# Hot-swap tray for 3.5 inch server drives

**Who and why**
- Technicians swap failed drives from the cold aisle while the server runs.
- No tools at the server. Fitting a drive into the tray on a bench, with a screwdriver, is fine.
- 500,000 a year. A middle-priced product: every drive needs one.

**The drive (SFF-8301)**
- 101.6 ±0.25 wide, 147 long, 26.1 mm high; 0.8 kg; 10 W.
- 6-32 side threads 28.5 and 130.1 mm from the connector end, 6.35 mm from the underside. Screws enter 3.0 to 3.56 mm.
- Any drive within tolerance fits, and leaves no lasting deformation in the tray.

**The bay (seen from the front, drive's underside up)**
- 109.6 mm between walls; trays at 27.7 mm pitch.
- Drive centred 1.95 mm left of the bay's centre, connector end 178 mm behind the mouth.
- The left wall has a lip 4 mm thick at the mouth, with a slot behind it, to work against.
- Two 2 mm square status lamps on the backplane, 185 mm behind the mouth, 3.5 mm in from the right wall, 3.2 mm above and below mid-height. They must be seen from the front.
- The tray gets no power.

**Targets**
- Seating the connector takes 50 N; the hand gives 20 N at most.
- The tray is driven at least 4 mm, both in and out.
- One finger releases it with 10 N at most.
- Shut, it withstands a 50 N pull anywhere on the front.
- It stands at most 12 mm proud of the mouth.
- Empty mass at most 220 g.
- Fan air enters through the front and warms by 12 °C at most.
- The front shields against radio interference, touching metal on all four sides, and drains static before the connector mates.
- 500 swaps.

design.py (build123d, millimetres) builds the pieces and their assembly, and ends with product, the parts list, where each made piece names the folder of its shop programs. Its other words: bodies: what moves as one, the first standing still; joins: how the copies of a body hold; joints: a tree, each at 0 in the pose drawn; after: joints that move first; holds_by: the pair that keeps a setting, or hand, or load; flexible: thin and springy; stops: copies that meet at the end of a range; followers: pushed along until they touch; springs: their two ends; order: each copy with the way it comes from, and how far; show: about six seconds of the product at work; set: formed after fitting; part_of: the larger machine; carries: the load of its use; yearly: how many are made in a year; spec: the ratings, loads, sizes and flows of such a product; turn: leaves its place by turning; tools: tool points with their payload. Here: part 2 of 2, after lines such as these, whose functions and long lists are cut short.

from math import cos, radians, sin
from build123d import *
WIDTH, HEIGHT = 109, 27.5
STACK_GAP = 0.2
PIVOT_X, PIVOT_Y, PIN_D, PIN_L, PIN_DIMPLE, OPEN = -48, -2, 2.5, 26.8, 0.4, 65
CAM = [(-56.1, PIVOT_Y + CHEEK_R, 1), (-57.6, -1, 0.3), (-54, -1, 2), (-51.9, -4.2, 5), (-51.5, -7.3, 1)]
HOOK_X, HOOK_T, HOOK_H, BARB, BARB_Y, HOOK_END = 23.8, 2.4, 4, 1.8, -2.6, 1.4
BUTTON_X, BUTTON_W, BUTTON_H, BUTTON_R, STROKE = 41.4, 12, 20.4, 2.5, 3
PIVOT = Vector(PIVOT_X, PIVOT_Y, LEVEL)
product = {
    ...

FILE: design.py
    "order": [
        {"put": ["Pan-1"]},
        {"group": "lights", "steps": [{"put": ["Pipe holder-1"]}, {"put": ["Drive spacer-1", "Drive spacer-2"], "from": [1, 0, 0], "travel": 10},
                                      {"put": ["Light pipe-1", "Light pipe-2"], "from": [1, 0, 0], "travel": 10}]},
        {"put": ["@lights"], "path": [[-8, 0, 0], [0, 0, -35]]},
        {"group": "front", "steps": [
            {"put": ["Bezel-1"]},
            {"put": ["Lever spring-1"], "from": [0, -1, 0], "travel": 15},
            # The spring lies in its cradle. The lever goes on wide open, where the spring is nearly slack, and winds it as it shuts
            {"put": ["Lever-1"], "turn": {"at": PIVOT, "axis": [0, 0, -1], "angle": OPEN}, "from": [-1, -1, 0], "travel": 20},
            {"put": ["Pivot pin-1"], "from": [0, 0, 1], "travel": 30},
            {"put": ["Button-1"], "from": [0, 1, 0], "travel": 35},
            {"put": ["Button spring-1", "Button spring-2"], "from": [0, 1, 0], "travel": 35},
            {"group": "slider", "steps": [{"put": ["Catch-1"]}, {"put": ["Catch spring-1"], "from": [1, 0, 0], "travel": 10}]},
            # The catch is held against its spring while it passes the barb
            {"put": ["@slider"], "path": [[BARB, 0, 0], [0, 25, 0]]},
            {"put": ["Latch cover-1"], "from": [0, 1, 0], "travel": 25},
            {"put": ["Cover screw-1", "Cover screw-2"], "from": [0, 1, 0], "travel": 25},
            {"put": ["EMI shield-1"], "from": [0, 1, 0], "travel": 20}]},
        {"put": ["@front"], "from": [0, -1, 0], "travel": 35},
        {"put": ["Bezel screw-1", "Bezel screw-2", "Drive screw-1", "Drive screw-2"], "from": [-1, 0, 0], "travel": 10},
        {"put": ["Bezel screw-3", "Bezel screw-4", "Long drive screw-1", "Long drive screw-2"], "from": [1, 0, 0], "travel": 12},
    ],
    "show": [{"move": {"button": STROKE}, "seconds": 0.8}, {"move": {"lever": OPEN}, "seconds": 1.6}, {"move": {"button": 0}, "seconds": 0.8},
             {"move": {"lever": 0}, "seconds": 2.6}],
    "carries": [{"on": ["Pan-1"], "newtons": 8}],
    "spec": {
        "size": [114, 197, HEIGHT + STACK_GAP], "grams": 185,
        "work": [{"drive": "button", "by": "finger", "out": "catch", "travel": STROKE}],  # the guides' play takes 0.4 of it
        "loads": [{"joint": "lever", "newtons": 50}, {"on": "Lever-1", "newtons": 50, "way": [0, 1, 0], "at": [CAM[1][0] + 1, CAM[1][1], HEIGHT - 1]}],
        "mates": [["Pan-1", "drive 3.5 bay"]],
        "swap": {"pull": [0, -1, 0], "grip": "Lever-1", "release": "button", "tools": False},
        "air": {"in": [0, -1, 0], "watts": 10, "rise": 12},
    },
}
